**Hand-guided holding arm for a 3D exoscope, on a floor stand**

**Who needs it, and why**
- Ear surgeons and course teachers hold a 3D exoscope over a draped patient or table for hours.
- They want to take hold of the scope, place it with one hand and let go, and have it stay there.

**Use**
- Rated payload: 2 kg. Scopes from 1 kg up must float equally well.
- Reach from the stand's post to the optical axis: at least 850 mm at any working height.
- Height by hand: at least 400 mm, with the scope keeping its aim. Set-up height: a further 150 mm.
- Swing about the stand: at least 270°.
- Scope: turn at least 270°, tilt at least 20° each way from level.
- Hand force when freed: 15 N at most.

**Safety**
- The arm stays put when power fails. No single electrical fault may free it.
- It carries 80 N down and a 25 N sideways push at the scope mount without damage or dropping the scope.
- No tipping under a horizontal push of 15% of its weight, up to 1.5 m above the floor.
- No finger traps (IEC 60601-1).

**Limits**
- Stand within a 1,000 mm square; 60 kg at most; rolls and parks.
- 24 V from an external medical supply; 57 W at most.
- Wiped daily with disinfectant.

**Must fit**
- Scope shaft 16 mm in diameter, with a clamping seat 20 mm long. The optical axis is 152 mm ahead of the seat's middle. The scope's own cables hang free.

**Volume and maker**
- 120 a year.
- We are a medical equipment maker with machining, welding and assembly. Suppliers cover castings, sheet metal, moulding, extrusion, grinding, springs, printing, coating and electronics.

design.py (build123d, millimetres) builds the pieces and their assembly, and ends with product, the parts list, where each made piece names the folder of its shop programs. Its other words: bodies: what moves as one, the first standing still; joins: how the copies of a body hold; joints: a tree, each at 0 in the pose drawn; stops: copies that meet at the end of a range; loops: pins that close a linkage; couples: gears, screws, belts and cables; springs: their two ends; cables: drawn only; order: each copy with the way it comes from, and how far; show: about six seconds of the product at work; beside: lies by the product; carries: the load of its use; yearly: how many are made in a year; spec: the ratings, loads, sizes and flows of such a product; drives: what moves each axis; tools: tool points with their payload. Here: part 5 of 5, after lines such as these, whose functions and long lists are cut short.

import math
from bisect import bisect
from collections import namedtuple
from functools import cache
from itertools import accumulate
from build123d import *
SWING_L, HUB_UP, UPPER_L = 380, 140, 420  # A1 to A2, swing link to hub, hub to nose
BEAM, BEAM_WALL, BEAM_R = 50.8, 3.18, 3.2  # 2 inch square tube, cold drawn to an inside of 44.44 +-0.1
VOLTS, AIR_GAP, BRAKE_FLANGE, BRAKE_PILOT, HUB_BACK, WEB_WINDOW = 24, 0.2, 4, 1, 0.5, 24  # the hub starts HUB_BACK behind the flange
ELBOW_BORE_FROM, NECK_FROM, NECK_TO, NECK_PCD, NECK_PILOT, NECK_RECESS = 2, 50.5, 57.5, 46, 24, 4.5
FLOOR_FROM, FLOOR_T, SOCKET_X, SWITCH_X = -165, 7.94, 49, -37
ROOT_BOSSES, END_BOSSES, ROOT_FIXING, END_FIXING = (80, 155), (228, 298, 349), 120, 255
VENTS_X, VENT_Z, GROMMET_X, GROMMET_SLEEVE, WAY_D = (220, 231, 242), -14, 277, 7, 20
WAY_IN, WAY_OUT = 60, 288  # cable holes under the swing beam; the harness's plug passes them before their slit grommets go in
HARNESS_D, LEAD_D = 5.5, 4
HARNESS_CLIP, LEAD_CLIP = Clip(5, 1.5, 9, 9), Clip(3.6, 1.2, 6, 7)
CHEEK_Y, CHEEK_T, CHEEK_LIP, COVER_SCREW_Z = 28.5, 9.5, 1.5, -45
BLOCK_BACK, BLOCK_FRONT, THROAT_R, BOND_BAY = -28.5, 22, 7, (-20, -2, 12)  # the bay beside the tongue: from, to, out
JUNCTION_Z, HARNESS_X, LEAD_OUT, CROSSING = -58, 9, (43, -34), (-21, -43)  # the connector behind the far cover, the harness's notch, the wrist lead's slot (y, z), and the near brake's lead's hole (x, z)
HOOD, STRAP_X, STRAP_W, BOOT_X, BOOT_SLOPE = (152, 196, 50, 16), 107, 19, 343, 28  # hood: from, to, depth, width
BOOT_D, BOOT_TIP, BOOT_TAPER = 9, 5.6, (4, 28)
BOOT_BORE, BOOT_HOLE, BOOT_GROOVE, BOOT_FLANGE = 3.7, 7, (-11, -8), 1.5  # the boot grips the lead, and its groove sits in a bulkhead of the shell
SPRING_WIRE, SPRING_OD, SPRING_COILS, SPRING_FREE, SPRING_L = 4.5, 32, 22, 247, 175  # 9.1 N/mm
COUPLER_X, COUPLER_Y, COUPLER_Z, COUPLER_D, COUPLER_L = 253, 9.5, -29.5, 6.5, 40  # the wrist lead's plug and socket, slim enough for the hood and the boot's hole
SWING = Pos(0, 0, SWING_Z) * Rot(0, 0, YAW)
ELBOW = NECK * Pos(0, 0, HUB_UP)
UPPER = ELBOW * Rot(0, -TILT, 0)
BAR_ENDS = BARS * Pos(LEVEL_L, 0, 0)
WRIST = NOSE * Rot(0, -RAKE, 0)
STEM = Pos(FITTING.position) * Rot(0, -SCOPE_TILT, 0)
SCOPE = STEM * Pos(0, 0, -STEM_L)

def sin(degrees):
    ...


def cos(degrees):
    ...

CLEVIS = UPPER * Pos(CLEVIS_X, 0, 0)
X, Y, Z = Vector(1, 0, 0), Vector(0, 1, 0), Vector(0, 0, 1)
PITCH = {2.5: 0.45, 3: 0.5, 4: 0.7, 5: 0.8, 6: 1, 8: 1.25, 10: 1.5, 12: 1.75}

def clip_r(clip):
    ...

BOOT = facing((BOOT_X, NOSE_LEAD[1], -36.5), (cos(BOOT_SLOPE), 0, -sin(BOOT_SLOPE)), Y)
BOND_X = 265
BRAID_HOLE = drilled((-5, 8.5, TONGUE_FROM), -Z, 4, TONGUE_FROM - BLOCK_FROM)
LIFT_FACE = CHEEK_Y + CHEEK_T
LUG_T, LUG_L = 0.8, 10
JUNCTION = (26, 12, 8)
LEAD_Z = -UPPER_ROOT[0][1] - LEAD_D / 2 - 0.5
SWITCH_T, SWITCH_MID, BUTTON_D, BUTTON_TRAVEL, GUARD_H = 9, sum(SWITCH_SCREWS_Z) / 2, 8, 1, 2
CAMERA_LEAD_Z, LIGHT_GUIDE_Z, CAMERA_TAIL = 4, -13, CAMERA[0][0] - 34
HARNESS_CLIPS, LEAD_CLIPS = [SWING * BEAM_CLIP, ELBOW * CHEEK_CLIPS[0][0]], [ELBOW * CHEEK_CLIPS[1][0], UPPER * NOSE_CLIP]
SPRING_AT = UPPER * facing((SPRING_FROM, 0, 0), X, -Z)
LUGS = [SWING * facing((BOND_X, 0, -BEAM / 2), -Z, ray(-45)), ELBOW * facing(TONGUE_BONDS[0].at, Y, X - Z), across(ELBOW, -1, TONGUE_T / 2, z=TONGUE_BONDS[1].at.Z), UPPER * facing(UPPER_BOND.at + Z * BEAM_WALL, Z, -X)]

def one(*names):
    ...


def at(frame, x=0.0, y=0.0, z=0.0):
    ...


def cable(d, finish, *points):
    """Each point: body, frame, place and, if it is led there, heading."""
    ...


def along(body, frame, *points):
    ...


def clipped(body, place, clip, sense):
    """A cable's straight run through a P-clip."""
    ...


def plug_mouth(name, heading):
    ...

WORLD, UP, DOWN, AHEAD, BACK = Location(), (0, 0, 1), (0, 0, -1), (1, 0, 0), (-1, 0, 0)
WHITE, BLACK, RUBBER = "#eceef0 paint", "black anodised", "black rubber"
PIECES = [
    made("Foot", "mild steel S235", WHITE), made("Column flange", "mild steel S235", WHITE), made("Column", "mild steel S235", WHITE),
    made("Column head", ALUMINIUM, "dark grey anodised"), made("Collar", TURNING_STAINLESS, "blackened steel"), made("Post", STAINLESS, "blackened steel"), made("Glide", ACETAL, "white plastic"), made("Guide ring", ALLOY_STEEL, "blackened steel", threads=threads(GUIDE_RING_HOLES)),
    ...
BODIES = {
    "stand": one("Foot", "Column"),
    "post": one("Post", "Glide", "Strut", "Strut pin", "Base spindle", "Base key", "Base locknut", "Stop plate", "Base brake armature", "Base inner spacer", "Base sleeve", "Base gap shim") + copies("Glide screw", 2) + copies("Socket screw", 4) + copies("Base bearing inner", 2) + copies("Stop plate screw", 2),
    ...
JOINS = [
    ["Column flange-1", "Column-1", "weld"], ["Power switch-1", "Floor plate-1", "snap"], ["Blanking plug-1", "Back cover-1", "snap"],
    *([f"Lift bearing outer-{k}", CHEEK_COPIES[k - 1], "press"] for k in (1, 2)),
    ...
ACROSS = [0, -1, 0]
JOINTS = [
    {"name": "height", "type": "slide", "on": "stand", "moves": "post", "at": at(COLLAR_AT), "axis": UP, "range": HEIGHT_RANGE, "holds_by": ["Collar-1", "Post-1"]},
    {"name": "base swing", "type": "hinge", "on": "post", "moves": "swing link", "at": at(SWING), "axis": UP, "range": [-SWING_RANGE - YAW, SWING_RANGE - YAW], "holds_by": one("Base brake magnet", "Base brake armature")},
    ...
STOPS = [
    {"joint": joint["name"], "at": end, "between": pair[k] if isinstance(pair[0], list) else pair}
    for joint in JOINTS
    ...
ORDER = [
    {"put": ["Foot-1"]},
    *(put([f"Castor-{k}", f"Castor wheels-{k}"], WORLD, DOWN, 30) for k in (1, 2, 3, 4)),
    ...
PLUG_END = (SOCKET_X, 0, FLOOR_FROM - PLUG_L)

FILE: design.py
JUNCTION_Y, JUNCTION_FOOT = CHEEK_Y + CHEEK_T + JUNCTION[2] / 2, JUNCTION_Z + 4
# One rail: 24 V, 3.75 A, from the external medical supply through plug and socket to J1 (2 x 0.34 mm2), then through the power switch on J2 and a 3.15 A fuse in a holder. With the poles reversed, a suppressor diode blows the fuse.
# The power switch is the stop: without current the four brakes hold, and their coils discharge into 33 V suppressors. There are no motors, encoders or fans.
# Base brake, 0.75 A: Q2, J3, its own lead. Elbow brake, 0.5 A: Q3, J4, a lead inside the swing beam. Two lift brakes, 1 A together: Q4, J5.1 and J5.2, the harness (6 x 0.34 mm2), the elbow connector, and a plug each.
# Release button: J5.3 and J5.4 (0.3 mA) switch Q1 in the coils' supply, J5.5 and J5.6 (3.5 mA) the gates of Q2 to Q4, by the harness and the wrist lead (4 x 0.14 mm2); both must close, and no short between two cores frees the brakes. The switch comes off with its own length of lead and its boot, at the wrist connector.
# Two copper braids bond the links across the elbow and the lift; the second, like the wrist lead, crosses the lift in a slack loop. The scope's camera cable and light guide go to their own units and are no part of the arm's circuit.
CABLES = [
    cable(5.5, RUBBER, *along("swing link", SWING, (*PLUG_END, DOWN)), *along("stand", WORLD, (22, 28, 915), (-22, 52, 790), (-62, 55, 670), (-72, 55, 560), (-130, 58, 330), (-220, 60, 130), (-357.5, 60, 16, BACK))),
    cable(2.5, RUBBER, *along("swing link", SWING, (SOCKET_X, 0, FLOOR_FROM + 16, UP), plug_mouth("J1", UP))),
    cable(2.5, RUBBER, *along("swing link", SWING, (SWITCH_X, 0, FLOOR_FROM + 17.1, UP), (-30, 15, -134), (0, 30, -134, AHEAD), (28, 18, -143), (44, 13, -146), plug_mouth("J2", UP))),
    cable(2.2, RUBBER, *along("swing link", SWING, (30, -36.2, -76, (0.6, -0.5, 0.6)), (42, -42, -58), (52, -32, -44), plug_mouth("J3", DOWN))),
    cable(2.5, RUBBER, *along("swing link", SWING, plug_mouth("J4", UP), (WAY_IN + 1, 5, -25), (90, 7, -10, AHEAD), (262, 7, -12, AHEAD), (WAY_OUT, 4, -24), (304, 3, -30, AHEAD), (332, 11, -30), (SWING_L - 34.5, 16, -23, (0.6, 0.1, 0.8)))),
    cable(HARNESS_D, RUBBER, *along("swing link", SWING, plug_mouth("J5", UP), (WAY_IN - 2, -2, -25), (88, -2, 2, AHEAD)), *clipped("swing link", HARNESS_CLIPS[0], HARNESS_CLIP, 1),
          *along("swing link", SWING, (GROMMET_X, 0, 14, UP), (GROMMET_X, 0, 45, UP), (298, -9, 68, (1, -0.45, 0)), (340, -27, 51), (SWING_L - 2, -38, 48.5, AHEAD)),
          *along("elbow", ELBOW, (40.5, 0, -93, (0, 1, 0)), (42, 28, -100, (0, 1, -0.65)), (42, 68, -133, (0, 1, -0.1)), (25.5, 93, -115, (-1, 0, 1.15)), (HARNESS_X, 68, -97, (0, -1, 0.05))),
          *clipped("elbow", HARNESS_CLIPS[1], HARNESS_CLIP, -1), *along("elbow", ELBOW, (HARNESS_X, JUNCTION_Y, JUNCTION_FOOT, UP))),
    cable(2, RUBBER, *along("elbow", ELBOW, (19, 47, -32.9, (0.4, 0.2, -0.9)), (19, 53, -45), (10, 55, -49), (3, LIFT_FACE + JUNCTION[2], JUNCTION_FOOT + 6, (0, -1, 0)))),
    cable(2, RUBBER, *along("elbow", ELBOW, (0, -48, -38, DOWN), (-11, -48, -48, BACK), (CROSSING[0], -LIFT_FACE, CROSSING[1], (0, 1, 0)), (CROSSING[0], -CHEEK_Y, CROSSING[1], (0, 1, 0)), (BLOCK_BACK - 3, 0, CROSSING[1], (0, 1, 0)),
                           (CROSSING[0] - 1.5, CHEEK_Y, CROSSING[1], (0, 1, 0)), (CROSSING[0] - 1.5, 34, CROSSING[1], (0, 1, 0)), (-JUNCTION[0] / 2, JUNCTION_Y + 2, JUNCTION_FOOT + 8, AHEAD))),
    cable(LEAD_D, RUBBER, *along("elbow", ELBOW, (JUNCTION[0] / 2, LIFT_FACE + clip_r(LEAD_CLIP), JUNCTION_FOOT + 6, AHEAD)), *clipped("elbow", LEAD_CLIPS[0], LEAD_CLIP, -1),
          *along("elbow", ELBOW, (40, *LEAD_OUT, (1, 0.6, 0.45))),
          *along("upper link", UPPER, (60, 63, -38, AHEAD), (79, 44, -42, (0, -1, 0)), (79, 18, LEAD_Z, (0, -1, 0)), (STRAP_X - 10, 0, LEAD_Z, AHEAD), (HOOD[0] + 6, 0, LEAD_Z, AHEAD), (HOOD[1] + 2, 0, -30, AHEAD), (COUPLER_X, COUPLER_Y, COUPLER_Z, AHEAD))),
    cable(LEAD_D, RUBBER, *along("upper link", UPPER, (COUPLER_X + COUPLER_L, COUPLER_Y, COUPLER_Z, AHEAD)), *clipped("upper link", LEAD_CLIPS[1], LEAD_CLIP, -1),
          *along("upper link", UPPER * BOOT, (0, 0, BOOT_GROOVE[0] - BOOT_FLANGE, UP), (0, 0, BOOT_TAPER[1], UP)), *along("upper link", UPPER, (418, 24, -72, (1, 0, -0.2))),
          *along("wrist rod", WRIST, (55, 22, -80, (-0.1, 0.1, -1)), (27, 28, -127)), *along("clamp", STEM, (-10, 30, 0), (-9.5, 0, SWITCH_MID + 16, (0, -0.5, -0.85)))),
    cable(1.5, "copper", *along("swing link", SWING, (BOND_X + LUG_L * cos(45), -LUG_L * sin(45), -BEAM / 2 - 1, (1, -1, 0)), (282, -11, -30), (END_BOSSES[1], -5, -31), (335, -4, -36), (350, 0, -38.4, AHEAD), (SWING_L - 4, 0, -39.7, AHEAD), (SWING_L + 1, 0, -34.5, UP)),
          *along("elbow", ELBOW, (0, 0, ELBOW_BORE_FROM - HUB_UP, UP), (-2.5, 4.5, -89, UP), (*BRAID_HOLE.at - Z * 13, UP), (*BRAID_HOLE.at, UP)), *along("elbow", LUGS[1], (LUG_L, 0, 1, BACK))),
    cable(1.5, "copper", *along("elbow", LUGS[2], (LUG_L, 0, 1, AHEAD)), *along("elbow", ELBOW, (20, -14.5, -3, UP)), *along("upper link", UPPER, (29, -14.5, 6, AHEAD), (38, -14.5, -8, DOWN)), *along("upper link", LUGS[3], (LUG_L, 0, 1, BACK))),
    cable(5.5, RUBBER, *along("scope", SCOPE, (CAMERA_TAIL, 0, CAMERA_LEAD_Z, BACK), (-214, 8, -2)), *along("stand", WORLD, (567, 0, 1010), (517, 150, 922), (459, 330, 834), (378, 520, 757), (330, 640, 400), (320, 740, 10, (0, 1, 0)))),
    cable(9, "#7d8794 plastic", *along("scope", SCOPE, (CAMERA_TAIL, 0, LIGHT_GUIDE_Z, BACK), (-222, 0, -21), (-262, 0, -85)), *along("stand", WORLD, (580, -70, 830), (590, 40, 300), (600, 260, 8, (0, 1, 0)))),
]

product = {
    "name": "Holding arm for a 3D exoscope",
    "yearly": 120,
    "pieces": {name: piece for entry in PIECES for name, piece in entry.items()},
    "bodies": BODIES,
    "joins": JOINS,
    "joints": JOINTS,
    "stops": STOPS,
    "loops": [{"between": ["level bars", "carrier"], "at": at(BAR_ENDS), "axis": ACROSS}, {"between": ["spring links", "spring rod"], "at": at(CLEVIS), "axis": ACROSS}],
    "couples": [{"follows": "lever", "drive": "balance", "ratio": -PITCH[5] / 360, "between": one("Crosspiece", "Balance screw")}],
    "springs": [{"copy": "Balance spring-1", "from": ["upper link", at(SPRING_AT)], "to": ["spring rod", at(SPRING_AT, z=SPRING_L)]}],
    "cables": CABLES,
    "order": ORDER,
    "beside": one("Supply unit", "Camera plug", "Light plug"),
    "drives": [],  # every axis is moved by hand
    "tools": [{"on": "Upper jaw-1", "at": at(SCOPE), "payload_kg": 2}],
    "carries": [{"on": ["Upper jaw-1"], "newtons": 20}],
    "show": [
        {"move": {"release": BUTTON_TRAVEL}, "seconds": 0.3},
        {"move": {"lift": 26, "base swing": 30, "elbow swing": -65, "wrist swivel": 50}, "seconds": 1.6},
        {"move": {"lift": -20, "base swing": -22, "elbow swing": 50, "wrist swivel": -40, "wrist ball.tilt": 15}, "seconds": 2},
        {"move": {"wrist ball.tilt": -12, "scope roll": 30, "height": -40}, "seconds": 1},
        {"move": {"lift": 0, "base swing": 0, "elbow swing": 0, "wrist swivel": 0, "wrist ball.tilt": 0, "scope roll": 0, "height": 0}, "seconds": 1.4},
        {"move": {"release": 0}, "seconds": 0.3},
    ],
    # mass: an estimate; 10.7 kg of arm, 1.2 kg of scope and 47.6 kg of post, stand and supply. loads: four times the payload, and a hand's push from the side
    "spec": {"grams": 59500, "volts": VOLTS, "watts": 57, "loads": [{"on": "Upper jaw-1", "newtons": newtons, "way": heading, "at": at(SCOPE)} for newtons, heading in ((80, DOWN), (25, (0, 1, 0)))]},
}
